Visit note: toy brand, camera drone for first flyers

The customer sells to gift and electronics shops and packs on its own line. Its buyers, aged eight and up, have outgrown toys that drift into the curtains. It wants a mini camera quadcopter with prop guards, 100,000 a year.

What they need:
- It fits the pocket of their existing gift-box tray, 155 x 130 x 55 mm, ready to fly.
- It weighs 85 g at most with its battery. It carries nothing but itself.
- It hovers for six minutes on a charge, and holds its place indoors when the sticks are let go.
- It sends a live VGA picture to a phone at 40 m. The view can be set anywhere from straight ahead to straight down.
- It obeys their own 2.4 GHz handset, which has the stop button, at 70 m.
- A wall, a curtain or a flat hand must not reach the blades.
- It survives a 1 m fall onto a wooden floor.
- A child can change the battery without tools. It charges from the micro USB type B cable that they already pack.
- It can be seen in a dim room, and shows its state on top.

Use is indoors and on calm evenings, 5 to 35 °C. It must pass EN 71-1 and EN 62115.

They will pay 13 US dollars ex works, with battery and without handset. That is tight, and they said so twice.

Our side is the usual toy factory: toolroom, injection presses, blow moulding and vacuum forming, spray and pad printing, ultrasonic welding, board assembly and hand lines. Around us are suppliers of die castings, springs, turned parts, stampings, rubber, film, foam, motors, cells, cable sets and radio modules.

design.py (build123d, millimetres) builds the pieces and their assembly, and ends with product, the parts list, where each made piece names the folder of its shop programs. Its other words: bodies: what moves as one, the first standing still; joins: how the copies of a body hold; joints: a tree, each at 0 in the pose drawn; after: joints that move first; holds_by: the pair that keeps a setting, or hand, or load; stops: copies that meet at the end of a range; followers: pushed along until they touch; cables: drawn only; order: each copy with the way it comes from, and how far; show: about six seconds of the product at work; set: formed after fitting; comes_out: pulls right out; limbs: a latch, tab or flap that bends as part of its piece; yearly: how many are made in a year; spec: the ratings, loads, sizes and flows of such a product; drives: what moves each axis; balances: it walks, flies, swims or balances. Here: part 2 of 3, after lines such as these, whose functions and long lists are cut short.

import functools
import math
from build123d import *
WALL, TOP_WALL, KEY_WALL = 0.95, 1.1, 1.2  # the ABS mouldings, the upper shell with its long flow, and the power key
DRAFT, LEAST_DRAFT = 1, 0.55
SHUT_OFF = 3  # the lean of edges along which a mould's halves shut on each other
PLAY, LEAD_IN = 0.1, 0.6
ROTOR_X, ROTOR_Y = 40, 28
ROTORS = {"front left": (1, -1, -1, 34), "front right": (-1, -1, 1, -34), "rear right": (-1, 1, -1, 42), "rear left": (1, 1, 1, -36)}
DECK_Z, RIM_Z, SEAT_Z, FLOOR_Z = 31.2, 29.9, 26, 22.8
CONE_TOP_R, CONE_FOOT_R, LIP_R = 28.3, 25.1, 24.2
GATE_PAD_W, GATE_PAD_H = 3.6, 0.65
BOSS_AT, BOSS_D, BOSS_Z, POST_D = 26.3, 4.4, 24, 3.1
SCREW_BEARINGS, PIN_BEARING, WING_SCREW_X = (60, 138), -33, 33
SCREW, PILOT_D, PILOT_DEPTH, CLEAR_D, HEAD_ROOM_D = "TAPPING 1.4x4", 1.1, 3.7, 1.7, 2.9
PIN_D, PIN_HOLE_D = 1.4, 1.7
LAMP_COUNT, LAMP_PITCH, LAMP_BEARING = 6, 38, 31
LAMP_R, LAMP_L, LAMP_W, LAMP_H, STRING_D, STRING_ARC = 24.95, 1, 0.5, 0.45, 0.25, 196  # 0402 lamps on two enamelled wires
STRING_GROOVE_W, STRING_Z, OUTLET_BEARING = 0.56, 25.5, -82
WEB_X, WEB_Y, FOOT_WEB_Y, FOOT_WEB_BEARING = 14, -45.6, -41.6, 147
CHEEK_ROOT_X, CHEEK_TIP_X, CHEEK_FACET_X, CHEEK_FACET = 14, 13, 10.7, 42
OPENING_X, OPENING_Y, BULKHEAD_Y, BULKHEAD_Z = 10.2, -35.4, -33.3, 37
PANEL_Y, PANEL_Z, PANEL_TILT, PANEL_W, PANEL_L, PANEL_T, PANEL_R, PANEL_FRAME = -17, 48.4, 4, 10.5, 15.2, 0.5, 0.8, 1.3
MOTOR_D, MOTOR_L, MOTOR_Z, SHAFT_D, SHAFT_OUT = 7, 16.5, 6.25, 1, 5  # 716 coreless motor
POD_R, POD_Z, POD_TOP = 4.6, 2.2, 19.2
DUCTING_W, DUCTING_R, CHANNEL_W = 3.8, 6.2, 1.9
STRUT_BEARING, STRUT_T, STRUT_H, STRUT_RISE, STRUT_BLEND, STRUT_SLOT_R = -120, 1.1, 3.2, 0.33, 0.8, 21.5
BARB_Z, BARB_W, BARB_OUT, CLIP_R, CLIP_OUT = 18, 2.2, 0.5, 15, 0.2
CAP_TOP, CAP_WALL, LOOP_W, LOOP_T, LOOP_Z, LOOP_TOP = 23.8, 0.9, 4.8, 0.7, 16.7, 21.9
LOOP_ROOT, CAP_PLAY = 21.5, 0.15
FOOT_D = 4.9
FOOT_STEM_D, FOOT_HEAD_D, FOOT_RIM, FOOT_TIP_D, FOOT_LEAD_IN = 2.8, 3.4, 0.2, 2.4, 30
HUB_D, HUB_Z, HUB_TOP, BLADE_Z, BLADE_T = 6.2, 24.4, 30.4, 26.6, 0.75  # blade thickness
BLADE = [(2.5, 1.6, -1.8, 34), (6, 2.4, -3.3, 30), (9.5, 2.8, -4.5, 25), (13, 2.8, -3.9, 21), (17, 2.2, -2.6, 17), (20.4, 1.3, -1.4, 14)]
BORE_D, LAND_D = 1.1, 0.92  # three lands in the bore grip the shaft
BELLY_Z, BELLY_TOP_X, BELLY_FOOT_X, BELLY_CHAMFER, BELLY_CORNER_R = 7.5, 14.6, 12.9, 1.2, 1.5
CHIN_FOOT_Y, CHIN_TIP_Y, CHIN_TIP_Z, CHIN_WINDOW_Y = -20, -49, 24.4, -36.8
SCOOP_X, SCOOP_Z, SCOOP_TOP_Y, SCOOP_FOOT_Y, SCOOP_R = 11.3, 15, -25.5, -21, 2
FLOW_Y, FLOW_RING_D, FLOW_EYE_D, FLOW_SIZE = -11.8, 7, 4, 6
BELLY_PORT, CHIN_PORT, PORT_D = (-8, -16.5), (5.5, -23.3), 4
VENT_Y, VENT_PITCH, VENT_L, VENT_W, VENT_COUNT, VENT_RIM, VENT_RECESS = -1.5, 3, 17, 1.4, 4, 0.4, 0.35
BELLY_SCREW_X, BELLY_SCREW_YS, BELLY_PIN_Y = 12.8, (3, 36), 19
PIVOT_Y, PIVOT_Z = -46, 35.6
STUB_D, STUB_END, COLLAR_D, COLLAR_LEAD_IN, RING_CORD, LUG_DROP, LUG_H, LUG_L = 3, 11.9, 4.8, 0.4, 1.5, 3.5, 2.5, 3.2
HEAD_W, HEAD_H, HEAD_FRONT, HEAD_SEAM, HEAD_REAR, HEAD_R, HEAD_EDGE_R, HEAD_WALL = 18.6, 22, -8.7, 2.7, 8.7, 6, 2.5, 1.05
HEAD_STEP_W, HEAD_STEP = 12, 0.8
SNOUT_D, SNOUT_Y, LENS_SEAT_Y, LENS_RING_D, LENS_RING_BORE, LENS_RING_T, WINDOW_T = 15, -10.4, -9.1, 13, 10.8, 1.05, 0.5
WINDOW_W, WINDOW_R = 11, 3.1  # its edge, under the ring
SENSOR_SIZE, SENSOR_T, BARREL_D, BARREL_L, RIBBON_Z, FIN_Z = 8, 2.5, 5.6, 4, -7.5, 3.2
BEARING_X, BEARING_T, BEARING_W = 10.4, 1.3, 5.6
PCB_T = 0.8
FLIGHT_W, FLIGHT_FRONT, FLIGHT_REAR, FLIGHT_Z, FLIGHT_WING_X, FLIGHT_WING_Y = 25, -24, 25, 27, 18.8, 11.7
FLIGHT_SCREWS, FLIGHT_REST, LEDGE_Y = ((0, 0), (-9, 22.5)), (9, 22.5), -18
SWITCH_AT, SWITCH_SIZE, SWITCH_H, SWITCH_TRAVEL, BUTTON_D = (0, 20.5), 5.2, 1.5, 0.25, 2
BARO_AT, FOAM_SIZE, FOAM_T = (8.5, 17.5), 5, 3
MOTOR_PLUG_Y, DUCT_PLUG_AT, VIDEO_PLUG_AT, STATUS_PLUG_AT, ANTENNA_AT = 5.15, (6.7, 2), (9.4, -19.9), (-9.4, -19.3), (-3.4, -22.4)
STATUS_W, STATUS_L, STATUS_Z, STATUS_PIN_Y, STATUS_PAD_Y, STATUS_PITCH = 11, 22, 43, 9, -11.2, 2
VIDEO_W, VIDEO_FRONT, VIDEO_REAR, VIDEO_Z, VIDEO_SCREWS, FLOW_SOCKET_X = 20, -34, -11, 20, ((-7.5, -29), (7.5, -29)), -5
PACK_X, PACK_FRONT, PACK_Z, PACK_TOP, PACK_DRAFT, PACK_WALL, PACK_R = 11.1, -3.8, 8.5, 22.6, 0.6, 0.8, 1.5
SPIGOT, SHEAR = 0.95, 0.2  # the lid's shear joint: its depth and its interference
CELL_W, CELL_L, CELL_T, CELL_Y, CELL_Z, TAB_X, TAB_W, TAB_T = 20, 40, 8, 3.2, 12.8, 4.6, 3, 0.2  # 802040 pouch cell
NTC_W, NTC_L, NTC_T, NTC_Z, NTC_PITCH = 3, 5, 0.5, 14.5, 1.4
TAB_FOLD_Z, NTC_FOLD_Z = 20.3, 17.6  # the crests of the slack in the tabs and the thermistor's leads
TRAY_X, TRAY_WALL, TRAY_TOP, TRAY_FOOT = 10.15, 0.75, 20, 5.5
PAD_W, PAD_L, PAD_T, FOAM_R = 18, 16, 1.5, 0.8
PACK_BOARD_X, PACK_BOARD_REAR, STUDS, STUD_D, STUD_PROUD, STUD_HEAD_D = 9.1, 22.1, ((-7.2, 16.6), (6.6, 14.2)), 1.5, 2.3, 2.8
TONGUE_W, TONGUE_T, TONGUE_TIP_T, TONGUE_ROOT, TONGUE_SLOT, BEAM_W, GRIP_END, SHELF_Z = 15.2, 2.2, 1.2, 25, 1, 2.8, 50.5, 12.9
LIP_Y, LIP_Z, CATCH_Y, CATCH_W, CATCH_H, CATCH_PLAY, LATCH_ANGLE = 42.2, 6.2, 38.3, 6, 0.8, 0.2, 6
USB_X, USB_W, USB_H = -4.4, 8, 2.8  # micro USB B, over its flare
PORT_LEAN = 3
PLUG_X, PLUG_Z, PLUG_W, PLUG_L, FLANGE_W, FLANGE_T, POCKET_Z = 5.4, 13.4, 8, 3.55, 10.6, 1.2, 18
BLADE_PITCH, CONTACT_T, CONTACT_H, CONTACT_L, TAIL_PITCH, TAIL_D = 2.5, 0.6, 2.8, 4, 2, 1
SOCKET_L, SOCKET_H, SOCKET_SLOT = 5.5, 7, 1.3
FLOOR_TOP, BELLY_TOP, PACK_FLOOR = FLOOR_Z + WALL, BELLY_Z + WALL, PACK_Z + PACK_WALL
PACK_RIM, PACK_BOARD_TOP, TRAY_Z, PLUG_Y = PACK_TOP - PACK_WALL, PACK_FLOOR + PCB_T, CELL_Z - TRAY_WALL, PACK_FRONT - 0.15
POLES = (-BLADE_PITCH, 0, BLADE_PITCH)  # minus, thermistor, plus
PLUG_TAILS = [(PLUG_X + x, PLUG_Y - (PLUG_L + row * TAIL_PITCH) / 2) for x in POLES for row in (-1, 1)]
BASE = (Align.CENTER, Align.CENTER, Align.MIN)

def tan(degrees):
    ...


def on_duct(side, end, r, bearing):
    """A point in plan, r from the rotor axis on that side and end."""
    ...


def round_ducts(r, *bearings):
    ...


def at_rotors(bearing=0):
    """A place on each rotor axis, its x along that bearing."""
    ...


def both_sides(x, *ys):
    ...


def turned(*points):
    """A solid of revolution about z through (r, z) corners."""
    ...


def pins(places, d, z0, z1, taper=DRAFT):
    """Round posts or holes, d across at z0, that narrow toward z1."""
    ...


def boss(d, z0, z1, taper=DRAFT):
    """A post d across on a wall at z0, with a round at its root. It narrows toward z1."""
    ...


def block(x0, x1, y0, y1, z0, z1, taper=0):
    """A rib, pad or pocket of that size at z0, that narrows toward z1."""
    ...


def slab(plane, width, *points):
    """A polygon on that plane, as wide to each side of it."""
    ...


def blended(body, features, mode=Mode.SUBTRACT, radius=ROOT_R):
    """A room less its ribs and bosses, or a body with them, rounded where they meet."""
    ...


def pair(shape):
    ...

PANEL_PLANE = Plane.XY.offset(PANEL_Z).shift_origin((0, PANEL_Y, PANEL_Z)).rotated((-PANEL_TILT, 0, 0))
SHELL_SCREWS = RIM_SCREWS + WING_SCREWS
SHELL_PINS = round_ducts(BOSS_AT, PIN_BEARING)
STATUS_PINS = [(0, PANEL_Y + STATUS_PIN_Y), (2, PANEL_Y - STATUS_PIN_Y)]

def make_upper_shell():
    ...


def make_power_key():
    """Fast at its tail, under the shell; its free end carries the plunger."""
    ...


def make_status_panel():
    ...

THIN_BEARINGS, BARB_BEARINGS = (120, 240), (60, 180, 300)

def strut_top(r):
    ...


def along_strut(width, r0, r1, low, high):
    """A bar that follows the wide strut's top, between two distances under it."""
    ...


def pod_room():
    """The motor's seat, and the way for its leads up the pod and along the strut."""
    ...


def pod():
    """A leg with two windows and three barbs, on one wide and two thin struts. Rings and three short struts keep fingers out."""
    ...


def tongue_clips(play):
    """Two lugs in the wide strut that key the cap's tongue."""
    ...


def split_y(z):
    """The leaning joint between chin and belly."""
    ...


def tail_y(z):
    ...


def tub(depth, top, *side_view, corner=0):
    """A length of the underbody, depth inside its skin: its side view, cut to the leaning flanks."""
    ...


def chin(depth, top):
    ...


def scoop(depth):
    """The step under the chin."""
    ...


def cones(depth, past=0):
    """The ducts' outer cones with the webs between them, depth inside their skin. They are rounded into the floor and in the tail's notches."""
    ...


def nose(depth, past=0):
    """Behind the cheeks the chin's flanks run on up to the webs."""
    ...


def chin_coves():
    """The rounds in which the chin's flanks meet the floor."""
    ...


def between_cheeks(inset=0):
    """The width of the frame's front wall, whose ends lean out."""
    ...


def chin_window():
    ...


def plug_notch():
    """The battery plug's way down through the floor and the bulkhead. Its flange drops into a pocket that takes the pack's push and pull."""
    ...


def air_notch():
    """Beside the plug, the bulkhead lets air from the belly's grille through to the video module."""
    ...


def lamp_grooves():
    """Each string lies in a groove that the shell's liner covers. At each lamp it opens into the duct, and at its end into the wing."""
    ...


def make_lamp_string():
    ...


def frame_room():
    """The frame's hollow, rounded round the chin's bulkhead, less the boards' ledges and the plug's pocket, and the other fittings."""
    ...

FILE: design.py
@functools.cache
def make_lower_frame():
    with BuildPart() as saddle:  # its rear face stops the head level
        add(block(BEARING_X - 0.15, BEARING_X + BEARING_T + 0.15, PIVOT_Y - BEARING_W / 2, PIVOT_Y + BEARING_W / 2, 20, PIVOT_Z, LEAST_DRAFT))
        add(slab(Plane.YZ, 40, (CHIN_TIP_Y, CHIN_TIP_Z + 0.1), (CHIN_FOOT_Y, BELLY_Z + 0.5), (CHIN_TIP_Y, BELLY_Z)), mode=Mode.SUBTRACT)
        with Locations((BEARING_X, PIVOT_Y, PIVOT_Z)):
            Cylinder(STUB_D / 2 + PLAY, 10, rotation=(0, 90, 0), mode=Mode.SUBTRACT)
    with BuildPart() as frame:
        add(chin(0, CHIN_TIP_Z))
        add(
            slab(
                Plane.XY, 60, *both_sides(CHEEK_TIP_X, CHIN_TIP_Y - 0.5), (-CHEEK_ROOT_X + 0.5, WEB_Y + 1.2), (-16, WEB_Y + 1.2),
                *both_sides(16, 0)[::-1], (16, WEB_Y + 1.2), (CHEEK_ROOT_X - 0.5, WEB_Y + 1.2),
            ),
            mode=Mode.INTERSECT,
        )
        add(block(-15, 15, WEB_Y, WEB_Y + 1.5, CHIN_TIP_Z, RIM_Z - PLAY, 0.7) & between_cheeks())
        add([cones(0), nose(0), *chin_coves()])
        with Locations(at_rotors()):  # pads for the gates, under the shell's rim
            add(block(CONE_TOP_R - 0.6, CONE_TOP_R + 0.03, -GATE_PAD_W / 2, GATE_PAD_W / 2, RIM_Z - PLAY, RIM_Z - PLAY - GATE_PAD_H, DRAFT))
        add(scoop(0), mode=Mode.SUBTRACT)
        add(pins(round_ducts(BOSS_AT, *SCREW_BEARINGS, PIN_BEARING), BOSS_D, RIM_Z - PLAY, BOSS_Z, 2))
        add(pins([(0, FLOW_Y)], FLOW_RING_D, BELLY_Z, BELLY_Z - 0.7, 10))
        add(frame_room(), mode=Mode.SUBTRACT)
        with Locations(at_rotors()):
            add(
                turned(
                    (0, 20), (LIP_R, 20), (LIP_R, FLOOR_Z + 0.8), (LIP_R + 0.1, SEAT_Z), (LIP_R + 1.45, SEAT_Z),
                    (LIP_R + 1.77, RIM_Z), (0, RIM_Z),
                ),
                mode=Mode.SUBTRACT,
            )
        add(pins(SHELL_SCREWS + SHELL_PINS, POST_D + 0.28, RIM_Z, SEAT_Z), mode=Mode.SUBTRACT)
        add([place * pod() for place in at_rotors(STRUT_BEARING)])
        add([place * pod_room() for place in at_rotors(STRUT_BEARING)], mode=Mode.SUBTRACT)
        with Locations(at_rotors(STRUT_BEARING)):
            add(tongue_clips(0))
        add(pair(saddle.part))
        add(chin_window(), mode=Mode.SUBTRACT)
        add([plug_notch(), air_notch(), *lamp_grooves()], mode=Mode.SUBTRACT)
        add(
            pins(SHELL_SCREWS, HEAD_ROOM_D, FLOOR_Z - 1, SEAT_Z - WALL, 0.5) + pins(SHELL_PINS, HEAD_ROOM_D, FLOOR_Z - 1, BOSS_Z + 0.6, 0.5),
            mode=Mode.SUBTRACT,
        )
        add(pins(SHELL_SCREWS, CLEAR_D, SEAT_Z - 1.5, SEAT_Z + 1, 0) + pins(SHELL_PINS, PIN_HOLE_D, BOSS_Z, SEAT_Z + 1, 0), mode=Mode.SUBTRACT)
        add(pins(both_sides(BELLY_SCREW_X, *BELLY_SCREW_YS, BELLY_PIN_Y), CLEAR_D, FLOOR_Z - 0.1, FLOOR_TOP + 0.1, 0), mode=Mode.SUBTRACT)
        add(
            pins(FLIGHT_SCREWS, PILOT_D, FLIGHT_Z, FLOOR_Z - 0.1, LEAST_DRAFT) + pins(
                VIDEO_SCREWS, PILOT_D, VIDEO_Z, VIDEO_Z - PILOT_DEPTH - 0.1, LEAST_DRAFT,
            ),
            mode=Mode.SUBTRACT,
        )
        add(
            pins([(0, FLOW_Y)], FLOW_EYE_D, BELLY_Z - 1, BELLY_TOP + 0.1, 0) + pins([BELLY_PORT], PORT_D, BELLY_Z - 1, BELLY_TOP + 0.1, 0),
            mode=Mode.SUBTRACT,
        )
        add(pins([CHIN_PORT], PORT_D - 0.6, BELLY_Z, SCOOP_Z + 1.5, 0), mode=Mode.SUBTRACT)
        add(block(-2, 2, -29.6, -28.4, SCOOP_Z - 0.5, SCOOP_Z + 2), mode=Mode.SUBTRACT)
        for y0, y1 in ((3, 20.4), (24.6, 44)):  # lightening windows over the battery
            with BuildSketch(Plane.XY.offset(FLOOR_Z - 0.1)):
                with Locations((0, (y0 + y1) / 2)):
                    RectangleRounded(20, y1 - y0, 2)
            extrude(amount=WALL + 0.2, mode=Mode.SUBTRACT)
    return frame.part


def belly_tub(depth, top, front):
    low = BELLY_Z + depth
    side_view = (split_y(low) + front, low), (tail_y(low) - depth, low), (tail_y(top) - depth, top), (split_y(top) + front, top)
    return tub(depth, top, *side_view, corner=BELLY_CORNER_R - depth)


def way_x(z):
    return PACK_X + 0.2 + (z - PACK_Z) * tan(PACK_DRAFT)


def pack_way():
    """The battery's way in, between the belly's ribs and through its tail."""
    return slab(Plane.XZ, 120, *((side * way_x(z), z) for side, z in ((1, BELLY_TOP), (1, 25), (-1, 25), (-1, BELLY_TOP))))


def mouth():
    """The lead-in of the battery's way: a flare through the tail, and a ramp on the floor's end."""
    end, drop = tail_y(BELLY_TOP) - WALL, WALL - 0.5
    with BuildPart() as flare:
        for z in (BELLY_Z - 0.5, FLOOR_Z + 0.5):
            with BuildSketch(Plane.XY.offset(z)):
                Polygon(*both_sides(way_x(z), tail_y(z) - WALL)[::-1], *both_sides(way_x(z) + 2 * LEAD_IN, tail_y(z) + WALL), align=None)
        loft()
        add(slab(Plane.YZ, 2 * way_x(BELLY_TOP), (end - 2 * LEAD_IN, BELLY_TOP), (end, BELLY_TOP - drop), (end, BELLY_TOP)))
    return flare.part


@functools.cache
def make_belly():
    with BuildPart() as hollow:
        add(belly_tub(WALL, FLOOR_Z + 1, -1))
        for y, width in zip((*BELLY_SCREW_YS, BELLY_PIN_Y), (3.2, 3.2, 2.1)):  # guide ribs that carry the screws and pins, each with a lead-in
            with BuildPart(mode=Mode.SUBTRACT):
                with BuildSketch(Plane.XY.offset(BELLY_Z)):
                    with Locations((0, y)):
                        Rectangle(32, width)
                    with Locations((0, y + width / 2)):
                        Trapezoid(2 * (PACK_X + 0.2 + LEAD_IN), 2 * LEAD_IN, 45, rotation=180, align=(Align.CENTER, Align.MIN), mode=Mode.SUBTRACT)
                extrude(amount=FLOOR_Z + 2 - BELLY_Z, taper=LEAST_DRAFT)
    with BuildPart() as belly:
        add(belly_tub(0, FLOOR_Z, PLAY))
        add(hollow.part, mode=Mode.SUBTRACT)
        add([pack_way(), mouth()], mode=Mode.SUBTRACT)
        add(block(-PACK_X + 1, PACK_X - 1, PACK_FRONT - 1.15, PACK_FRONT - 0.02, BELLY_TOP, BELLY_TOP + 1.3, LEAST_DRAFT))  # the battery's stop
        add(pins(both_sides(BELLY_SCREW_X, BELLY_PIN_Y), PIN_D + 0.1, FLOOR_Z, FLOOR_TOP + 0.3, 5))
        add(pins(both_sides(BELLY_SCREW_X, *BELLY_SCREW_YS), PILOT_D, FLOOR_Z, FLOOR_Z - PILOT_DEPTH, 0), mode=Mode.SUBTRACT)
        with BuildSketch(Plane.XY.offset(BELLY_Z - 1)):
            with Locations([(0, VENT_Y + k * VENT_PITCH) for k in range(VENT_COUNT)]):
                SlotOverall(VENT_L, VENT_W)
            with Locations((0, CATCH_Y + CATCH_PLAY)):
                Rectangle(CATCH_W + 0.8, 3.2, align=(Align.CENTER, Align.MAX))
            with Locations((0, LIP_Y - 1)):
                Rectangle(TONGUE_W + 0.8, 6, align=(Align.CENTER, Align.MIN))
        extrude(amount=WALL + 1.1, mode=Mode.SUBTRACT)
        with BuildSketch(Plane.XY.offset(BELLY_Z)):  # the grille lies sunk in a frame, which stands proud so that the slats keep their wall
            with Locations((0, VENT_Y + (VENT_COUNT - 1) * VENT_PITCH / 2)):
                for rim, mode in ((VENT_RIM + 1.1, Mode.ADD), (VENT_RIM, Mode.SUBTRACT)):
                    RectangleRounded(VENT_L + 2 * rim, (VENT_COUNT - 1) * VENT_PITCH + VENT_W + 2 * rim, rim, mode=mode)
        extrude(amount=VENT_RECESS, dir=(0, 0, -1), taper=15)
    return belly.part


# Rotors


def loop_r(z):
    """The inside of the cap's loops, which flare from their roots."""
    return POD_R - 0.02 + (LOOP_ROOT - z) * tan(SHUT_OFF)


def cap_bore():
    """The room for the pod and the motor's top, and behind each loop a notch that lets it spring."""
    ceiling = MOTOR_Z + MOTOR_L + CAP_PLAY
    with BuildPart() as bore:
        add(block(-7, 7, -7, 7, 15, POD_TOP))
        with PolarLocations(0, 3, BARB_BEARINGS[0]):
            add(block(0, 7, -LOOP_W / 2 - 0.23, LOOP_W / 2 + 0.23, POD_TOP, LOOP_ROOT, SHUT_OFF))
        add(turned((0, 15), (loop_r(15), 15), (loop_r(ceiling), ceiling), (0, ceiling)), mode=Mode.INTERSECT)
        add(pins([(0, 0)], MOTOR_D + 0.5, POD_TOP, ceiling, SHUT_OFF))
    return bore.part


@functools.cache
def make_motor_cap():
    """Three loops snap over the pod's barbs; the tongue shuts the leads into the strut."""
    with BuildPart() as loop:
        add(turned(
            (4, LOOP_Z), (loop_r(LOOP_Z) + LOOP_T, LOOP_Z), (loop_r(LOOP_ROOT) + LOOP_T + 0.03, LOOP_TOP - 0.2),
            (POD_R - 0.2, LOOP_TOP + 0.9), (4, LOOP_TOP + 0.9),
        ))
        add(block(0, 7, -LOOP_W / 2, LOOP_W / 2, LOOP_Z, 24, LEAST_DRAFT), mode=Mode.INTERSECT)
        add(block(0, 7, -BARB_W / 2 - 0.2, BARB_W / 2 + 0.2, 24, BARB_Z - CAP_PLAY, LEAST_DRAFT), mode=Mode.SUBTRACT)
    with BuildPart() as cap:
        with Locations([Rot(Z=b) for b in BARB_BEARINGS]):
            add(loop.part)
        add(turned((0, POD_TOP), (POD_R, POD_TOP), (POD_R - 0.06, CAP_TOP - 0.3), (POD_R - 0.35, CAP_TOP), (0, CAP_TOP)))
        add(cap_bore(), mode=Mode.SUBTRACT)
        add(along_strut(CHANNEL_W - 2 * PLAY, POD_R - 0.7, LIP_R + 1.05, CAP_WALL - 0.05, -0.05))
        add(slab(Plane.XZ, CHANNEL_W - 2 * PLAY, (POD_R - 0.3, POD_TOP), (POD_R + 0.9, POD_TOP), (POD_R - 0.3, POD_TOP + 1.2)))
        add(block(LIP_R + 0.1, LIP_R + 1.05, PLAY - CHANNEL_W / 2, CHANNEL_W / 2 - PLAY, strut_top(LIP_R) - 0.3, SEAT_Z - 0.2))
        add(tongue_clips(PLAY), mode=Mode.SUBTRACT)
        with Locations([Rot(Z=b) for b in (0, *THIN_BEARINGS)]):  # cooling slots
            add(block(2.7, 6, -1.3, 1.3, LOOP_TOP, CAP_TOP + 1), mode=Mode.SUBTRACT)
        add(pins([(0, 0)], 2.8, POD_TOP, CAP_TOP + 1, 0), mode=Mode.SUBTRACT)
    return cap.part


def make_foot():
    """Its tapered head is pushed through the pod's floor and swells out behind it."""
    floor = POD_Z + WALL
    top = floor + FOOT_RIM + (FOOT_HEAD_D - FOOT_TIP_D) / 2 / tan(FOOT_LEAD_IN)
    with BuildPart() as foot:
        add(turned(
            (0, 0), (FOOT_D / 2 - 0.2, 0), (FOOT_D / 2, POD_Z), (FOOT_STEM_D / 2, POD_Z), (FOOT_STEM_D / 2, floor),
            (FOOT_HEAD_D / 2, floor), (FOOT_HEAD_D / 2, floor + FOOT_RIM), (FOOT_TIP_D / 2, top), (0, top),
        ))
        fillet(foot.edges().filter_by(GeomType.CIRCLE).sort_by(Axis.Z)[0], 1.3)
    return foot.part


def make_motor_can():
    """Can, end cap, bush and magnet of a coreless motor; its underside is on z = 0."""
    r, hole = MOTOR_D / 2, SHAFT_D / 2 + 0.02
    with BuildPart() as can:
        add(turned(
            (0, 0), (r - 0.2, 0), (r, 0.2), (r, MOTOR_L - 0.3), (r - 0.3, MOTOR_L), (1.2, MOTOR_L), (1.2, MOTOR_L + 0.7),
            (hole, MOTOR_L + 0.7), (hole, 4), (2.4, 4), (2.4, MOTOR_L - 1), (r - 0.4, MOTOR_L - 1), (r - 0.4, 2), (0, 2),
        ))
    return can.part


def make_motor_rotor():
    """Shaft and cup winding."""
    with BuildPart() as rotor:
        add(turned(
            (0, 2.1), (1, 2.1), (1, 3), (3, 3), (3, MOTOR_L - 1.5), (2.55, MOTOR_L - 1.5), (2.55, 3.9), (SHAFT_D / 2, 3.9),
            (SHAFT_D / 2, MOTOR_L + SHAFT_OUT - 0.15), (SHAFT_D / 2 - 0.15, MOTOR_L + SHAFT_OUT), (0, MOTOR_L + SHAFT_OUT),
        ))
    return rotor.part


def blade_plane(r, pitch, hand):
    """Across the blade at radius r: x runs along the chord to the leading edge, y is the upper side."""
    return Plane((r, 0, BLADE_Z), x_dir=(0, hand * math.cos(math.radians(pitch)), math.sin(math.radians(pitch))), z_dir=(hand, 0, 0))


def hub_room():
    """The hub's hollow, and the blind bore that is pressed on the shaft until it bottoms."""
    roof, tip = HUB_TOP - 2.4, MOTOR_Z + MOTOR_L + SHAFT_OUT
    with BuildPart() as room:
        add(turned(
            (0, HUB_Z - 1), (HUB_D / 2 - 0.75, HUB_Z - 1), (HUB_D / 2 - 0.8, roof), (1.35, roof), (1.3, HUB_Z),
            (BORE_D / 2 + 0.1, HUB_Z), (LAND_D / 2 - 0.05, HUB_Z + 0.4), (0, HUB_Z + 0.4),
        ))
        with BuildSketch(Plane.XY.offset(HUB_Z)):
            Circle(BORE_D / 2)
            RegularPolygon(LAND_D / 2, 3, major_radius=False, mode=Mode.INTERSECT)
        extrude(amount=tip - HUB_Z)
    return room.part


def propeller(hand):
    sections = []
    for r, lead, trail, pitch in BLADE:
        camber, middle, edge = 0.035 * (lead - trail), (lead + trail) / 2, 0.3 * BLADE_T
        with BuildLine(blade_plane(r, pitch, hand)) as section:
            ThreePointArc((lead, edge), (middle, camber + BLADE_T / 2 + 0.05), (trail, edge))
            Line((trail, edge), (trail, -edge))
            ThreePointArc((trail, -edge), (middle, camber - BLADE_T / 2), (lead, -edge))
            Line((lead, -edge), (lead, edge))
        sections.append(section.wire())
    with BuildPart() as prop:
        with BuildSketch(Plane.XZ):
            with BuildLine():
                Polyline((0, HUB_TOP), (0, HUB_Z), (HUB_D / 2 - 0.05, HUB_Z), (HUB_D / 2, BLADE_Z + 0.8))
                TangentArc((HUB_D / 2, BLADE_Z + 0.8), (0, HUB_TOP), tangent=(-0.08, 1))
            make_face()
        revolve(axis=Axis.Z)
        with PolarLocations(0, 2):
            add(Solid.make_loft(sections))
        add(hub_room(), mode=Mode.SUBTRACT)
    return prop.part


def make_propeller_cw():
    return propeller(-1)


def make_propeller_ccw():
    return propeller(1)


# Camera head. It is drawn about its pivot, looking along -y.

AHEAD = Rot(X=90)  # turns z into the line of sight


def head_half(way, depth=0, past=0):
    """The front (-1) or rear (1) of the head's rounded box, depth inside its skin."""
    end = (HEAD_FRONT if way < 0 else HEAD_REAR) - way * depth
    with BuildPart() as half:
        with BuildSketch(Plane((0, HEAD_SEAM - way * past, 0), x_dir=(1, 0, 0), z_dir=(0, way, 0))):
            Rectangle(HEAD_W - 2 * depth, HEAD_H - 2 * depth)
        extrude(amount=abs(end - HEAD_SEAM) + past, taper=DRAFT)
        fillet(half.faces().sort_by(Axis.Y)[-1 if way > 0 else 0].edges().filter_by(Axis.X), HEAD_R - depth - (0.5 if way > 0 else 0))
        sides = half.faces().filter_by(lambda face: abs(face.normal_at().X) > 0.9).edges()
        fillet([edge for edge in sides if way * (edge.center().Y - HEAD_SEAM) > 0.05], HEAD_EDGE_R - depth)
    return half.part


def head_front_room():
    """The front shell's inside. A collar centres the camera module, and four fins hold its sensor level."""
    floor, seat = -HEAD_FRONT - HEAD_WALL, -LENS_SEAT_Y - HEAD_WALL
    with BuildPart() as fin:
        add(block(SENSOR_SIZE / 2, HEAD_W / 2 + 1, -0.6, 0.6, seat + 1, seat - BARREL_L - 1.5, LEAST_DRAFT))
        chamfer(fin.faces().sort_by(Axis.Z)[0].edges().sort_by(Axis.X)[0], 0.4)
    with BuildPart() as room:
        add(blended(head_half(-1, HEAD_WALL, 1), [side for z in (FIN_Z, -FIN_Z) for side in pair(Pos(Z=z) * AHEAD * fin.part)]))
        add(AHEAD * boss(BARREL_D + 2, floor, seat - 2.5, 0), mode=Mode.SUBTRACT)
        add(AHEAD * pins([(0, 0)], BARREL_D + PLAY, seat, seat - 3, 0)[0])
    return room.part


@functools.cache
def make_camera_front():
    face = -SNOUT_Y
    with BuildPart() as snout:
        with BuildSketch(Plane.XZ):
            with BuildLine():
                Polyline((SNOUT_D / 2 + 1.4, face - 4.6), (SNOUT_D / 2 + 1.4, 2), (0, 2), (0, face), (SNOUT_D / 2, face))
                TangentArc((SNOUT_D / 2, face), (SNOUT_D / 2 + 1.4, face - 4.6), tangent=(0.05, -1))
            make_face()
        revolve(axis=Axis.Z)
        with BuildPart():  # a brow and a lip round the lens
            add(turned((6, face), (SNOUT_D / 2, face), (SNOUT_D / 2 - 0.1, face + 0.6), (6, face + 0.6)))
            add(block(-3.5, 3.5, -10, 10, face, face + 1, 20), mode=Mode.INTERSECT)
    with BuildPart() as collar:  # the ring presses it on its bearing; its chamfer leads the saddle and the upper shell's rib past it
        add(turned((0, HEAD_W / 2 - 0.5), (COLLAR_D / 2, HEAD_W / 2 - 0.5), (COLLAR_D / 2, BEARING_X - 0.02), (0, BEARING_X - 0.02)))
        chamfer(collar.faces().sort_by(Axis.Z)[-1].edges(), COLLAR_LEAD_IN)
    with BuildPart() as shell:
        add(head_half(-1))
        add(AHEAD * snout.part)
        add(Rot(Y=90) * turned((0, -STUB_END), (STUB_D / 2 - 0.3, -STUB_END), (STUB_D / 2, 0.3 - STUB_END), (STUB_D / 2, STUB_END), (0, STUB_END)))
        add(Rot(Y=90) * collar.part)
        add(head_front_room(), mode=Mode.SUBTRACT)
        add(
            AHEAD * turned(
                (0, 5), (2, 5), (2, -LENS_SEAT_Y), (LENS_RING_D / 2 + PLAY, -LENS_SEAT_Y), (LENS_RING_D / 2 + PLAY, face + 1),
                (0, face + 1),
            ),
            mode=Mode.SUBTRACT,
        )
    return shell.part


def ribbon_slot():
    return block(-3.2, 3.2, HEAD_SEAM + 1, 12, RIBBON_Z - 0.6, RIBBON_Z + 0.6)


def head_step(depth=0):
    """The shallow step down the back of the head, depth inside its skin."""
    x = HEAD_STEP_W / 2 + HEAD_STEP + depth
    return AHEAD * block(-x, x, -HEAD_H, HEAD_H, -HEAD_REAR - HEAD_STEP, HEAD_STEP + depth - HEAD_REAR, 30)


@functools.cache
def make_camera_rear():
    def rib(x, z, wide, high, y):
        return Pos(x, 0, z) * AHEAD * block(-wide / 2, wide / 2, -high / 2, high / 2, -HEAD_REAR, -y, 0.6)

    inner_x, inner_z = HEAD_W / 2 - HEAD_WALL, HEAD_H / 2 - HEAD_WALL
    with BuildPart() as ribs:  # they reach into the front shell and locate it
        for side in (1, -1):
            add([
                rib(side * (inner_x - 0.8), -LUG_DROP - LUG_H / 2, 1.6, 1.2, HEAD_SEAM - 1.5),
                rib(side * inner_x, -LUG_DROP - LUG_H / 2, 1, 1.1, HEAD_SEAM),
            ])
            for x in (4.5, -4.5):
                add([rib(x, side * (inner_z - 0.7), 1.2, 1.4, HEAD_SEAM - 1.5), rib(x, side * inner_z, 1.1, 1, HEAD_SEAM)])
    with BuildPart() as room:
        add(head_half(1, HEAD_WALL, 1))
        add([ribs.part, head_step(HEAD_WALL)], mode=Mode.SUBTRACT)
    with BuildPart() as shell:
        add(head_half(1))
        add(head_step(), mode=Mode.SUBTRACT)
        lug = block(HEAD_W / 2 - 0.5, BEARING_X + BEARING_T, LUG_DROP, LUG_DROP + LUG_H, HEAD_SEAM, HEAD_SEAM + LUG_L, LEAST_DRAFT)
        add(pair(Rot(X=-90) * lug))  # they end the tilt on the bearings
        add(room.part, mode=Mode.SUBTRACT)
        add(ribs.part & block(-12, 12, -2, HEAD_SEAM, -12, 12))
        add(ribbon_slot(), mode=Mode.SUBTRACT)
    return shell.part


def make_lens_ring():
    with BuildPart() as ring:
        add(turned(
            (LENS_RING_BORE / 2, 0), (LENS_RING_D / 2, 0), (LENS_RING_D / 2, LENS_RING_T - 0.2), (LENS_RING_D / 2 - 0.2, LENS_RING_T),
            (LENS_RING_BORE / 2 + 0.25, LENS_RING_T), (LENS_RING_BORE / 2, LENS_RING_T - 0.25),
        ))
    return ring.part


def make_lens_window():
    """Its four corners centre it and carry the ring. The ring is glued on with the stub of its gate in the gap at any of its sides."""
    with BuildPart() as window:
        with BuildSketch():
            RectangleRounded(WINDOW_W, WINDOW_W, WINDOW_R)
        extrude(amount=WINDOW_T)
    return window.part


def make_nose_camera():
    """Looks along +z; the shoulder of its barrel is on z = 0."""
    with BuildPart() as module:
        add(turned((0, -BARREL_L), (BARREL_D / 2, -BARREL_L), (BARREL_D / 2, 0), (1.9, 0), (1.9, 0.8), (1.2, 0.8), (1, 0.5), (0, 0.7)))
        add(block(-SENSOR_SIZE / 2, SENSOR_SIZE / 2, -SENSOR_SIZE / 2, SENSOR_SIZE / 2, -BARREL_L, -BARREL_L - SENSOR_T))
    return module.part


def make_flow_camera():
    with BuildPart() as module:
        Box(FLOW_SIZE, FLOW_SIZE, 3, align=BASE)
        add(turned((0, 0), (1.9, 0), (1.9, -1.3), (1.1, -1.3), (0.9, -1), (0, -1.2)))
    return module.part


def make_friction_ring():
    with BuildPart() as ring:
        Torus((STUB_D + RING_CORD) / 2, RING_CORD / 2)  # O-ring 3 x 1.5
    return ring.part


# Battery pack


def pack_outline(depth, z):
    """The pack in plan at height z, depth inside its skin; its tail leans as the belly's does."""
    out = (z - PACK_Z) * tan(PACK_DRAFT) - depth
    front, rear = PACK_FRONT - out, tail_y(z) - depth
    with BuildSketch(Plane.XY.offset(z)) as outline:
        with Locations((0, (front + rear) / 2)):
            RectangleRounded(2 * (PACK_X + out), rear - front, PACK_R - depth)
    return outline.sketch


def pack_body(depth, z0, z1):
    with BuildPart() as body:
        loft([pack_outline(depth, z) for z in (z0, z1)], ruled=True)
    return body.part


TRAY_FRONT = CELL_Y - TRAY_WALL - 2 * PLAY
PORT_LEFT, PORT_STEP, PORT_RIGHT = USB_X - USB_W / 2 - 2 * PLAY, PLUG_X - PLUG_W / 2 - PLAY, PLUG_X + PLUG_W / 2 + PLAY
PORT_SILL, LATCH_X = PACK_BOARD_TOP - 0.4, TONGUE_W / 2 + TONGUE_SLOT


def port_notch(play=0):
    """The board's two sockets come down this notch in the case's front."""
    spread = (PACK_RIM - PORT_SILL) * tan(PORT_LEAN) - play
    return block(PORT_LEFT - spread, PORT_RIGHT + spread, PACK_FRONT - 2, PACK_FRONT + 2 * PACK_WALL, PACK_RIM, PORT_SILL, PORT_LEAN)

def latch_tongue():
    """A tapered leaf with the catch and the lip. It runs out through the tail as a ribbed thumb tab."""
    with BuildPart() as tongue:
        add(slab(
            Plane.YZ, TONGUE_W, (TONGUE_ROOT - 1, PACK_Z), (GRIP_END, PACK_Z), (GRIP_END, PACK_Z + TONGUE_TIP_T),
            (LIP_Y, PACK_Z + TONGUE_TIP_T + 0.2), (TONGUE_ROOT, PACK_Z + TONGUE_T), (TONGUE_ROOT - 1, PACK_Z + TONGUE_T),
        ))
        fillet(tongue.edges().filter_by(Axis.Z).group_by(Axis.Y)[-1], 1)
        add(slab(Plane.YZ, CATCH_W, (CATCH_Y - 2.4, PACK_Z), (CATCH_Y - 0.4, PACK_Z - CATCH_H), (CATCH_Y, PACK_Z - CATCH_H), (CATCH_Y, PACK_Z)))
        add(block(-TONGUE_W / 2, TONGUE_W / 2, LIP_Y - 0.6, LIP_Y + 0.6, PACK_Z, LIP_Z, 2))
        for k in range(3):
            y = GRIP_END - 0.6 - 1.6 * k
            add(block(1.2 - TONGUE_W / 2, TONGUE_W / 2 - 1.2, y - 0.45, y + 0.45, PACK_Z, PACK_Z - 0.3, 20))
    return tongue.part


def grip_shelf():
    """The finger's rest over the thumb tab, on two gussets. A pinch lifts the tab up to it, which frees the catch and holds the pack."""
    root, top = tail_y(SHELF_Z) - 0.3, SHELF_Z + 4.5
    with BuildPart() as shelf:
        with BuildSketch(Plane.XZ.offset(-root)):
            with Locations((0, SHELF_Z)):
                Rectangle(2 * LATCH_X + 1.2, top - SHELF_Z, align=(Align.CENTER, Align.MIN))
            with Locations((0, SHELF_Z + 1.1)):
                Rectangle(2 * LATCH_X - 0.6, top - SHELF_Z, align=(Align.CENTER, Align.MIN), mode=Mode.SUBTRACT)
        extrude(amount=root - GRIP_END, taper=LEAST_DRAFT)
        add(slab(Plane.YZ, 30, (tail_y(top), top), (GRIP_END, SHELF_Z + 1.2), (GRIP_END + 1, top), (GRIP_END, top + 1)), mode=Mode.SUBTRACT)
    return shelf.part


@functools.cache
def case_body():
    """The case without the studs for its board."""
    with BuildPart() as room:
        add(pack_body(PACK_WALL, PACK_FLOOR, PACK_RIM + 1))
        add(block(-12, 12, TONGUE_ROOT - BEAM_W, TONGUE_ROOT, PACK_FLOOR, TRAY_Z, LEAST_DRAFT), mode=Mode.SUBTRACT)  # the tongue's root
    with BuildPart() as case:
        add([pack_body(0, PACK_Z, PACK_RIM), grip_shelf()])
        add([room.part, port_notch()], mode=Mode.SUBTRACT)
        add(block(-LATCH_X, LATCH_X, TONGUE_ROOT, GRIP_END, PACK_Z - 1, TRAY_Z), mode=Mode.SUBTRACT)
        add(latch_tongue())
        add(slab(Plane.YZ, 30, (PACK_FRONT - 1, PACK_Z + LEAD_IN + 1), (PACK_FRONT + LEAD_IN + 1, PACK_Z - 1), (PACK_FRONT - 1, PACK_Z - 1)), mode=Mode.SUBTRACT)
    return case.part


@functools.cache
def make_battery_case():
    """Its two studs are drawn as they are staked over the board."""
    r, head, top = STUD_D / 2, STUD_HEAD_D / 2, PACK_BOARD_TOP
    with BuildPart() as case:
        add(case_body())
        with Locations(*STUDS):
            add(turned((0, PACK_FLOOR), (r, PACK_FLOOR), (r, top), (head, top), (head, top + 0.4), (head - 0.4, top + 0.7), (0, top + 0.7)))
    return case.part


@functools.cache
def make_battery_lid():
    """Its spigot leads in, and melts into the case's wall. Its apron shuts the notch and holds both sockets down, and leaves a slit for the charge lamp."""
    front, tip = PACK_FRONT - (PACK_RIM - PACK_Z) * tan(PACK_DRAFT), PACK_RIM - SPIGOT
    with BuildPart() as spigot:
        loft([pack_outline(PACK_WALL - over, z) for over, z in ((-PLAY, tip), (SHEAR, tip + PLAY + SHEAR), (SHEAR, PACK_RIM))], ruled=True)
        add(block(0.4 - CELL_W / 2, CELL_W / 2 - 0.4, front, tail_y(tip) - 2 * PACK_WALL, tip - 1, PACK_RIM), mode=Mode.SUBTRACT)
    with BuildPart() as apron:
        add(block(-12, 12, front, front + PACK_WALL + PLAY, PACK_RIM, PACK_BOARD_TOP + USB_H + PLAY, PACK_DRAFT) & port_notch(1.5 * PLAY))
        add(block(PORT_STEP, 12, front - 1, 0, PORT_SILL, PACK_BOARD_TOP + SOCKET_H + PLAY, PACK_DRAFT), mode=Mode.SUBTRACT)
        add(pair(block(7.2, 8, front + 0.4, TRAY_FRONT - PLAY, PACK_RIM, PACK_BOARD_TOP + SOCKET_H + PLAY, LEAST_DRAFT)))  # they back the tray's front
    with BuildPart() as lid:
        add([pack_body(0, PACK_RIM, PACK_TOP), spigot.part, apron.part])
        add(slab(Plane.YZ, 30, (front - 1, PACK_TOP - 1.4), (front + 1.4, PACK_TOP + 1), (front - 1, PACK_TOP + 1)), mode=Mode.SUBTRACT)
    return lid.part


@functools.cache
def make_cell_tray():
    """The cell's floor and end walls. It stands on eight feet, keyed by the tongue's root, and shuts the board and the latch off from the pouch."""
    rear = CELL_Y + CELL_L + 2 * PLAY
    with BuildPart() as tray:
        add(block(-TRAY_X, TRAY_X, TRAY_FRONT, rear + TRAY_WALL, TRAY_Z, CELL_Z))
        for y in (TRAY_FRONT, TONGUE_ROOT - BEAM_W - PLAY - TRAY_FOOT, TONGUE_ROOT + PLAY, rear - 2 * PLAY - TRAY_FOOT):
            add(pair(block(TRAY_X - TRAY_WALL, TRAY_X, y, y + TRAY_FOOT, TRAY_Z, PACK_FLOOR)))
        add(block(-TRAY_X, TRAY_X, TRAY_FRONT, TRAY_FRONT + TRAY_WALL + PLAY, CELL_Z, TRAY_TOP, LEAST_DRAFT))
        add(block(-TRAY_X, TRAY_X, rear - PLAY / 2, rear + TRAY_WALL, CELL_Z, CELL_Z + 2.5, LEAST_DRAFT))
        gap = TAB_X + TAB_W / 2 + 0.3  # for the cell's tabs and the thermistor
        add(block(-gap, gap, TRAY_FRONT - 1, CELL_Y + PLAY, TRAY_TOP + 1, TRAY_Z - 1, LEAST_DRAFT), mode=Mode.SUBTRACT)
    return tray.part


def make_cell():
    with BuildPart() as cell:
        Box(CELL_W, CELL_L, CELL_T, align=BASE)
        fillet(cell.edges().filter_by(Axis.Y), 0.8)
    return cell.part


def make_cell_pad():
    with BuildPart() as pad:
        with BuildSketch():
            RectangleRounded(PAD_W, PAD_L, FOAM_R)
        extrude(amount=PAD_T)
    return pad.part


def make_cell_thermistor():
    """A film thermistor, stuck on the cell's front between its tabs."""
    with BuildPart() as thermistor:
        Box(NTC_W, NTC_T, NTC_L, align=(Align.CENTER, Align.MAX, Align.MIN))
    return thermistor.part


def make_battery_socket():
    """Its mouth is on y = 0. A funnel leads each blade in; the spring forks inside, which follow it sideways, aren't drawn."""
    middle = PLUG_Z + CONTACT_H / 2 + 0.2 - PACK_BOARD_TOP
    with BuildPart() as socket:
        add(block(-PLUG_W / 2, PLUG_W / 2, 0, SOCKET_L, 0, SOCKET_H))
        for x in POLES:
            with BuildSketch(Plane.XZ):
                with Locations((x, middle)):
                    Rectangle(SOCKET_SLOT, CONTACT_H + 0.6)
            extrude(amount=-CONTACT_L - 0.4, mode=Mode.SUBTRACT)
            for y, flare in ((0, 0.4), (0.8, 0)):
                with BuildSketch(Plane.XZ.offset(-y)):
                    with Locations((x, middle + flare / 4)):
                        Rectangle(SOCKET_SLOT + 2 * flare, CONTACT_H + 0.6 + flare / 2)
            loft(mode=Mode.SUBTRACT)
    return socket.part


def make_battery_plug():
    """Its face is on y = 0 and its foot on z = 0. Each blade has a bevelled tip, and two tails through the flight board."""
    height = FLIGHT_Z - PLUG_Z
    with BuildPart() as blade:
        with BuildSketch(Plane.XZ):
            with Locations((0, 0.2)):
                Rectangle(CONTACT_T, CONTACT_H, align=(Align.CENTER, Align.MIN))
        extrude(amount=-CONTACT_L)
        chamfer(blade.faces().sort_by(Axis.Y)[-1].edges(), 0.2)
    with BuildPart() as plug:
        add(block(-FLANGE_W / 2, FLANGE_W / 2, -PLUG_L, FLANGE_T - PLUG_L, 0, height))
        chamfer(plug.faces().sort_by(Axis.Z)[0].edges(), 0.4)
        add(block(-PLUG_W / 2, PLUG_W / 2, FLANGE_T / 2 - PLUG_L, 0, 0, height))
        with Locations([(x, 0) for x in POLES]):
            add(blade.part)
        add(pins([(x - PLUG_X, y - PLUG_Y) for x, y in PLUG_TAILS], TAIL_D, height, height + PCB_T + 0.6, 0))
    return plug.part


# Boards and small parts

PACK_BOARD_FRONT = PACK_FRONT + PACK_WALL + PLAY
PACK_BOARD_OUTLINE = both_sides(PACK_BOARD_X, PACK_BOARD_FRONT)[::-1] + both_sides(PACK_BOARD_X, PACK_BOARD_REAR)
FLIGHT_HALF = [
    (FLIGHT_W / 2, FLIGHT_FRONT), (FLIGHT_W / 2, -FLIGHT_WING_Y), (FLIGHT_WING_X, -FLIGHT_WING_Y),
    (FLIGHT_WING_X, FLIGHT_WING_Y), (FLIGHT_W / 2, FLIGHT_WING_Y), (FLIGHT_W / 2, FLIGHT_REAR),
]
FLIGHT_OUTLINE = FLIGHT_HALF + [(-x, y) for x, y in FLIGHT_HALF[::-1]]
STATUS_OUTLINE = both_sides(STATUS_W / 2, PANEL_Y - STATUS_L / 2 - 0.5)[::-1] + both_sides(STATUS_W / 2, PANEL_Y + STATUS_L / 2 + 0.5)
BOARD_CORNER_R, TAIL_HOLE_D, STUD_HOLE_D = 0.6, TAIL_D + 0.2, STUD_D + 0.1


def bare_board(outline, holes, d):
    with BuildPart() as board:
        with BuildSketch() as shape:
            Polygon(*outline, align=None)
            fillet(shape.vertices(), BOARD_CORNER_R)
            with Locations(*holes):
                Circle(d / 2, mode=Mode.SUBTRACT)
        extrude(amount=PCB_T, dir=(0, 0, 1))
    return board.part


def make_flight_board():
    with BuildPart() as board:
        add(bare_board(FLIGHT_OUTLINE, FLIGHT_SCREWS, CLEAR_D))
        add(pins(PLUG_TAILS, TAIL_HOLE_D, 0, PCB_T, 0), mode=Mode.SUBTRACT)
    return board.part


def make_status_board():
    return bare_board(STATUS_OUTLINE, STATUS_PINS, PIN_D + 0.1)


def make_battery_board():
    return bare_board(PACK_BOARD_OUTLINE, STUDS, STUD_HOLE_D)


def make_video_module():
    with BuildPart() as module:
        add(bare_board(both_sides(VIDEO_W / 2, VIDEO_FRONT)[::-1] + both_sides(VIDEO_W / 2, VIDEO_REAR), VIDEO_SCREWS, CLEAR_D))
        add(block(-6, 6, VIDEO_REAR - 12.8, VIDEO_REAR - 3.3, PCB_T, PCB_T + 1.6))  # screening can
        add(block(-4, 4, VIDEO_FRONT + 0.5, VIDEO_FRONT + 3.5, PCB_T, PCB_T + 1.2))  # ribbon socket, nose camera
        add(block(FLOW_SOCKET_X - 4, FLOW_SOCKET_X + 4, VIDEO_REAR - 3, VIDEO_REAR, PCB_T, PCB_T + 1.2))  # ribbon socket, flow camera
        add(block(3, 9, FLIGHT_FRONT - 3, FLIGHT_FRONT - 0.1, PCB_T, PCB_T + 4.2))  # JST SH socket, four poles
    return module.part


def make_power_switch():
    with BuildPart() as switch:
        Box(SWITCH_SIZE, SWITCH_SIZE, SWITCH_H - 0.5, align=BASE)
        with Locations((0, 0, SWITCH_TRAVEL)):
            Cylinder(BUTTON_D / 2 + 0.02, SWITCH_H, align=BASE, mode=Mode.SUBTRACT)
    return switch.part


def make_switch_button():
    with BuildPart() as button:
        with Locations((0, 0, 2 * SWITCH_TRAVEL)):
            Cylinder(BUTTON_D / 2, SWITCH_H - 2 * SWITCH_TRAVEL, align=BASE)
    return button.part


def make_barometer_foam():
    with BuildPart() as foam:
        with BuildSketch():
            RectangleRounded(FOAM_SIZE, FOAM_SIZE, FOAM_R)
        extrude(amount=FOAM_T)
    return foam.part


def make_screw():
    with BuildPart() as screw:
        add(turned((0, -4), (0.15, -4), (0.7, -2.9), (0.7, 0), (1.35, 0), (1.35, 0.67), (0.95, 1.16), (0, 1.16)))
        for turn in (0, 90):
            add(Rot(Z=turn) * block(-0.75, 0.75, -0.17, 0.17, 0.5, 1.3), mode=Mode.SUBTRACT)
    return screw.part


HEAD = Pos(0, PIVOT_Y, PIVOT_Z)
LENS_SEAT = HEAD * AHEAD * Pos(Z=-LENS_SEAT_Y)
AXES = {name: Pos(side * ROTOR_X, end * ROTOR_Y) for name, (side, end, *_) in ROTORS.items()}
SPINS = {hand: [AXES[name] * Rot(Z=turn) for name, (_, _, h, turn) in ROTORS.items() if h == hand] for hand in (-1, 1)}
SCREW_PLACES = (
    [Pos(*at, SEAT_Z - WALL) * Rot(X=180) for at in SHELL_SCREWS]
    + [Pos(*at, FLOOR_TOP) for at in both_sides(BELLY_SCREW_X, *BELLY_SCREW_YS)]
    + [Pos(*at, VIDEO_Z + PCB_T) for at in VIDEO_SCREWS]
    + [Pos(*at, FLIGHT_Z + PCB_T) for at in FLIGHT_SCREWS]
)

if __name__ == "__main__":
    cap, foot, can, rotor, screw = make_motor_cap(), make_foot(), make_motor_can(), make_motor_rotor(), make_screw()
    clockwise, anticlockwise, string = make_propeller_cw(), make_propeller_ccw(), make_lamp_string()
    assembly = Compound(children=[
        Location() * make_lower_frame(),  # Lower frame-1
        Location() * make_upper_shell(),  # Upper shell-1
        Location() * make_belly(),  # Belly-1
        Location() * make_power_key(),  # Power key-1
        PANEL_PLANE.offset(-PANEL_T).location * make_status_panel(),  # Status panel-1
        *[place * cap for place in at_rotors(STRUT_BEARING)],  # Motor cap
        *[place * foot for place in AXES.values()],  # Foot
        *[place * Pos(Z=MOTOR_Z) * can for place in SPINS[-1]],  # Motor CW
        *[place * Pos(Z=MOTOR_Z) * can for place in SPINS[1]],  # Motor CCW
        *[place * Pos(Z=MOTOR_Z) * rotor for place in SPINS[-1]],  # Motor rotor CW
        *[place * Pos(Z=MOTOR_Z) * rotor for place in SPINS[1]],  # Motor rotor CCW
        *[place * clockwise for place in SPINS[-1]],  # Propeller CW
        *[place * anticlockwise for place in SPINS[1]],  # Propeller CCW
        *[place * Pos(Z=STRING_Z) * string for place in at_rotors(LAMP_BEARING)],  # Lamp string
        HEAD * make_camera_front(),  # Camera front shell-1
        HEAD * make_camera_rear(),  # Camera rear shell-1
        LENS_SEAT * make_lens_window(),  # Lens window-1
        LENS_SEAT * Pos(Z=WINDOW_T) * make_lens_ring(),  # Lens ring-1
        LENS_SEAT * Pos(Z=-HEAD_WALL) * make_nose_camera(),  # Nose camera-1
        HEAD * Pos(X=-(HEAD_W / 2 + BEARING_X) / 2) * Rot(Y=90) * make_friction_ring(),  # Friction ring-1
        Pos(0, FLOW_Y, BELLY_TOP) * make_flow_camera(),  # Flow camera-1
        Pos(Z=VIDEO_Z) * make_video_module(),  # Video module-1
        Pos(Z=FLIGHT_Z) * make_flight_board(),  # Flight board-1
        Pos(*SWITCH_AT, FLIGHT_Z + PCB_T) * make_power_switch(),  # Power switch-1
        Pos(*SWITCH_AT, FLIGHT_Z + PCB_T) * make_switch_button(),  # Switch button-1
        Pos(*BARO_AT, FLIGHT_Z + PCB_T) * make_barometer_foam(),  # Barometer foam-1
        Pos(Z=STATUS_Z) * make_status_board(),  # Status board-1
        Pos(PLUG_X, PLUG_Y, PLUG_Z) * make_battery_plug(),  # Battery plug-1
        Location() * make_battery_case(),  # Battery case-1
        Location() * make_battery_lid(),  # Battery lid-1
        Pos(Z=PACK_FLOOR) * make_battery_board(),  # Battery board-1
        Pos(PLUG_X, PACK_FRONT, PACK_BOARD_TOP) * make_battery_socket(),  # Battery socket-1
        Location() * make_cell_tray(),  # Cell tray-1
        Pos(0, CELL_Y + CELL_L / 2, CELL_Z) * make_cell(),  # Cell-1
        Pos(0, CELL_Y + CELL_L / 2, CELL_Z + CELL_T) * make_cell_pad(),  # Cell pad-1
        Pos(0, CELL_Y, NTC_Z) * make_cell_thermistor(),  # Cell thermistor-1
        *[place * screw for place in SCREW_PLACES],  # Screw
    ])

SHELL, BLACK = "#454648 plastic", "#161617 plastic"
made = lambda folder, material, finish: {"folder": folder, "material": material, "finish": finish}
motor = lambda hand: f"716 coreless brushed motor 7 x 16.5 mm, 3.7 V 5 W, 17000 rpm/V, 50000 rpm at 0.8 mN m, {hand}, with AWG 26 leads and a Molex Pico-Lock 2.0 plug"
copies = lambda name, first, last: [f"{name}-{k}" for k in range(first, last + 1)]
put = lambda names, way, travel: {"put": [names] if isinstance(names, str) else names, "from": way, "travel": travel}
UP, DOWN, FORE, AFT = [0, 0, 1], [0, 0, -1], [0, -1, 0], [0, 1, 0]
KINDS = {name: f"{'CW' if hand < 0 else 'CCW'}-{k // 2 + 1}" for k, (name, (_, _, hand, _)) in enumerate(ROTORS.items())}
PACK = ["Battery case-1", "Battery lid-1", "Battery board-1", "Battery socket-1", "Cell tray-1", "Cell-1", "Cell pad-1", "Cell thermistor-1"]
SWITCH = "tact switch 5.2 x 5.2 x 1.5 mm, 2.6 N, 12 V 50 mA"


BOARD_TOP, LEAD_D, WIRE_D, RIBBON_T, PLUG_TOP = FLIGHT_Z + PCB_T, 0.7, 0.5, 0.3, FLIGHT_Z + PCB_T + 4.2
TAB_BEND = 3 * TAB_T
RIBBON = POLYIMIDE = "#b8741a"
MOTOR_LEADS = {-1: ((-1, "red"), (1, "blue")), 1: ((-1, "white"), (1, "black"))}  # plus is on pin 1 of each socket
VIDEO_LEADS = dict(zip((-1.5, -0.5, 0.5, 1.5), ("red", "black", "yellow", "blue")))
LAMP_LEADS = dict(zip((-2, -1, 0, 1, 2), ("blue", "yellow", "red", "white", "green")))
KEY_ANGLE = 1.75  # takes up the plunger's gap and the switch's travel


def wire(d, colour, *points, body="frame"):
    """A lead through (place, direction) pairs on one body."""
    return {"d": d, "finish": f"{colour} plastic", "through": [[body, list(at), list(way)] for at, way in points]}


def motor_lead(place, lane, colour):
    """From the motor's end cap up the pod, along the strut and through the wing to its plug."""
    side, end = (math.copysign(1, v) for v in tuple(place.position)[:2])
    bend, riser, offset = 3 * LEAD_D, DUCTING_R - WALL - 0.55, lane * (LEAD_D + 0.04) / 2
    in_pod = [
        ((riser - 2 * bend, MOTOR_Z), (0, -1)), ((riser - bend, MOTOR_Z - bend), (1, 0)), ((riser, MOTOR_Z), (0, 1)),
        (((MOTOR_D + LEAD_D) / 2 + PLAY, POD_TOP - 3.7), (0, 1)),
    ]
    in_strut = [((r, strut_top(r) - 1.55), (1, STRUT_RISE)) for r in (DUCTING_R - 0.6, DUCTING_R + 4, LIP_R + 1)]
    points = [((place * Pos(r, offset, z)).position, (place * Pos(a, 0, b)).position - place.position) for (r, z), (a, b) in in_pod + in_strut]
    wing = ((side * 23.6, end * 2.9 + side * lane * 0.45, FLOOR_TOP + 3.2), (-side, end * 0.3, 0.7))
    plug = ((side * FLIGHT_WING_X, end * MOTOR_PLUG_Y + side * lane, BOARD_TOP + 1), (-side, 0, 0))
    return wire(LEAD_D, colour, *points, wing, plug)


def string_lead(side, end, lane):
    """From a lamp string along its groove, out past the wing's screw, and between the motor plugs to the plug that it shares with its neighbour."""
    z, across = STRING_Z + STRING_D / 2 + 0.05, lane * (STRING_D + 0.02) / 2
    along = lambda bearing: (side * math.sin(math.radians(bearing)), -end * math.cos(math.radians(bearing)), 0)
    in_groove = [((*on_duct(side, end, LAMP_R + across, b), z), along(b)) for b in (LAMP_BEARING - STRING_ARC / 2, OUTLET_BEARING + 4)]
    in_wing = [
        ((side * x, end * (y - across), height), (-side, 0, rise))
        for x, y, height, rise in (
            (ROTOR_X + 0.5, 1.5, SEAT_Z, 0.15), (WING_SCREW_X, 2.3, 27.6, 0.15), (26, 0.5, 29, 0.1), (FLIGHT_WING_X, 0.5, 29.4, 0.05), (14, 0.5, 30.6, 0.7),
        )
    ]
    x, y = side * DUCT_PLUG_AT[0], DUCT_PLUG_AT[1] + side * lane / 2 + end * STRING_D / 2
    over = [((x + side * 2.2, y, PLUG_TOP + 2.2), (-side, 0, 0)), ((x, y, PLUG_TOP), DOWN)]
    return wire(STRING_D, "#c27a4e", *in_groove, *in_wing, *over)


def slack_fold(x, y, crest):
    """A lead that rises at y turns over toward the pack's front."""
    return [((x, y, crest - TAB_BEND), UP), ((x, y - TAB_BEND, crest), FORE), ((x, y - 2 * TAB_BEND, crest - TAB_BEND), DOWN)]


def pack_lead(x, colour, *start):
    """A flat tab of the cell, or a lead of its thermistor: down in front of the tray and onto its pad."""
    low = PACK_BOARD_TOP + TAB_T / 2
    down = [((x, CELL_Y - TAB_BEND, low + TAB_BEND), DOWN), ((x, CELL_Y, low), AFT), ((x, CELL_Y + 1.5, low), AFT)]
    return wire(TAB_T, colour, *start, *down, body="battery")


def cell_tab(x):
    """Long enough to be soldered while the cell stands on the case's front rim; the slack lies ahead of the cell, over the socket.

    A polyimide sleeve from the pouch to the pad keeps it off the USB socket's shell and the board's other copper
    """
    middle = CELL_Z + CELL_T / 2
    out = [((x, CELL_Y, middle), FORE), ((x, CELL_Y - TAB_BEND, middle + TAB_BEND), UP)]
    past_socket = ((x, CELL_Y - 2 * TAB_BEND, PACK_BOARD_TOP + SOCKET_H), DOWN)
    return pack_lead(x, POLYIMIDE, *out, *slack_fold(x, CELL_Y - TAB_BEND, TAB_FOLD_Z), past_socket)


def thermistor_lead(x):
    y = CELL_Y - NTC_T / 2
    out = [((x, y, NTC_Z), DOWN), ((x, y - TAB_BEND, NTC_Z - TAB_BEND), FORE), ((x, y - 2 * TAB_BEND, NTC_Z), UP)]
    return pack_lead(x, "#c27a4e", *out, *slack_fold(x, y - 2 * TAB_BEND, NTC_FOLD_Z))


def video_lead(pole, colour):
    start, end = Vector(VIDEO_PLUG_AT[0], VIDEO_PLUG_AT[1] + pole, PLUG_TOP), Vector(6 - pole, FLIGHT_FRONT - 1.5, PLUG_TOP)
    crest = (start + end) / 2 + Vector(UP) * (end - start).length / 2
    return wire(WIRE_D, colour, (start, UP), (crest, (end - start).normalized()), (end, DOWN), ((end.X, end.Y, VIDEO_Z + PCB_T + 4.2), DOWN))


def lamp_lead(pole, colour):
    """In a loop, so that the upper shell lifts far enough to reach the plug."""
    start, end = Vector(STATUS_PLUG_AT[0], STATUS_PLUG_AT[1] + pole, PLUG_TOP), Vector(-pole * STATUS_PITCH, STATUS_PAD_Y, STATUS_Z)
    out, back, turn, z = -8 + 0.7 * pole, 3 - 0.7 * pole, 5, 37.5
    loop = [
        ((out, -11, z - 0.7 * pole), AFT), ((out, turn, z), AFT), (((out + back) / 2, turn + (back - out) / 2, z), (1, 0, 0)),
        ((back, turn, z), FORE), ((end.X, end.Y + 4, z + 1.5), FORE),
    ]
    return wire(WIRE_D, colour, (start, UP), *loop, (end, UP))


def nose_ribbon():
    """Out of the back of the head, in a loop that pays out as it tilts."""
    in_head = wire(
        RIBBON_T, RIBBON, ((0, PIVOT_Y - 2.5, PIVOT_Z - SENSOR_SIZE / 2), DOWN), ((0, PIVOT_Y + 2, PIVOT_Z + RIBBON_Z), AFT),
        ((0, PIVOT_Y + HEAD_REAR, PIVOT_Z + RIBBON_Z), AFT), body="camera",
    )
    in_frame = wire(
        RIBBON_T, RIBBON, ((0, BULKHEAD_Y + 0.6, BULKHEAD_Z - 1), AFT), ((0, -30.6, 38.2), UP), ((0, -29.2, 40.5), AFT),
        ((0, -27.8, 38.2), DOWN), ((0, -27.8, 24), DOWN), ((0, VIDEO_FRONT + 3.5, VIDEO_Z + PCB_T + 0.6), FORE),
    )
    return in_head | {"through": in_head["through"] + in_frame["through"]}


product = {
    "name": "Mini camera quadcopter with prop guards (toy drone)",
    "yearly": 100000,
    "pieces": {
        "Lower frame": made("lower_frame", "ABS", SHELL),
        "Upper shell": made("upper_shell", "ABS", SHELL),
        "Belly": made("belly", "ABS", SHELL),
        "Power key": made("power_key", "ABS", SHELL),
        "Status panel": made("status_panel", "PC", "#08080a translucent plastic"),
        "Motor cap": made("motor_cap", "PP", SHELL),
        "Foot": made("foot", "TPE", BLACK),
        "Propeller CW": made("propeller_cw", "PP", BLACK),
        "Propeller CCW": made("propeller_ccw", "PP", BLACK),
        "Camera front shell": made("camera_front", "ABS", BLACK),
        "Camera rear shell": made("camera_rear", "ABS", BLACK),
        "Lens window": made("lens_window", "PC", "clear"),
        "Lens ring": made("lens_ring", "ABS", "#dcdcdc plastic"),
        "Battery case": made("battery_case", "PP", SHELL) | {"set": True},
        "Battery lid": made("battery_lid", "PP", SHELL),
        "Cell tray": made("cell_tray", "PP", SHELL),
        "Cell pad": made("cell_pad", "foam", "black foam"),
        "Barometer foam": made("barometer_foam", "foam", "black foam"),
        "Flight board": made("flight_board", "FR4", "green plastic"),
        "Status board": made("status_board", "FR4", "green plastic"),
        "Battery board": made("battery_board", "FR4", "green plastic"),
        "Motor CW": {"bought": motor("clockwise"), "material": "steel", "finish": "nickel", "grams": 2.4},
        "Motor rotor CW": {"bought": motor("clockwise"), "material": "steel", "finish": "copper", "grams": 0.5},
        "Motor CCW": {"bought": motor("anticlockwise"), "material": "steel", "finish": "nickel", "grams": 2.4},
        "Motor rotor CCW": {"bought": motor("anticlockwise"), "material": "steel", "finish": "copper", "grams": 0.5},
        "Nose camera": {"bought": "VGA camera module 8 x 8 mm on a ribbon, 2.8 V", "finish": "#202438 plastic", "grams": 0.5},
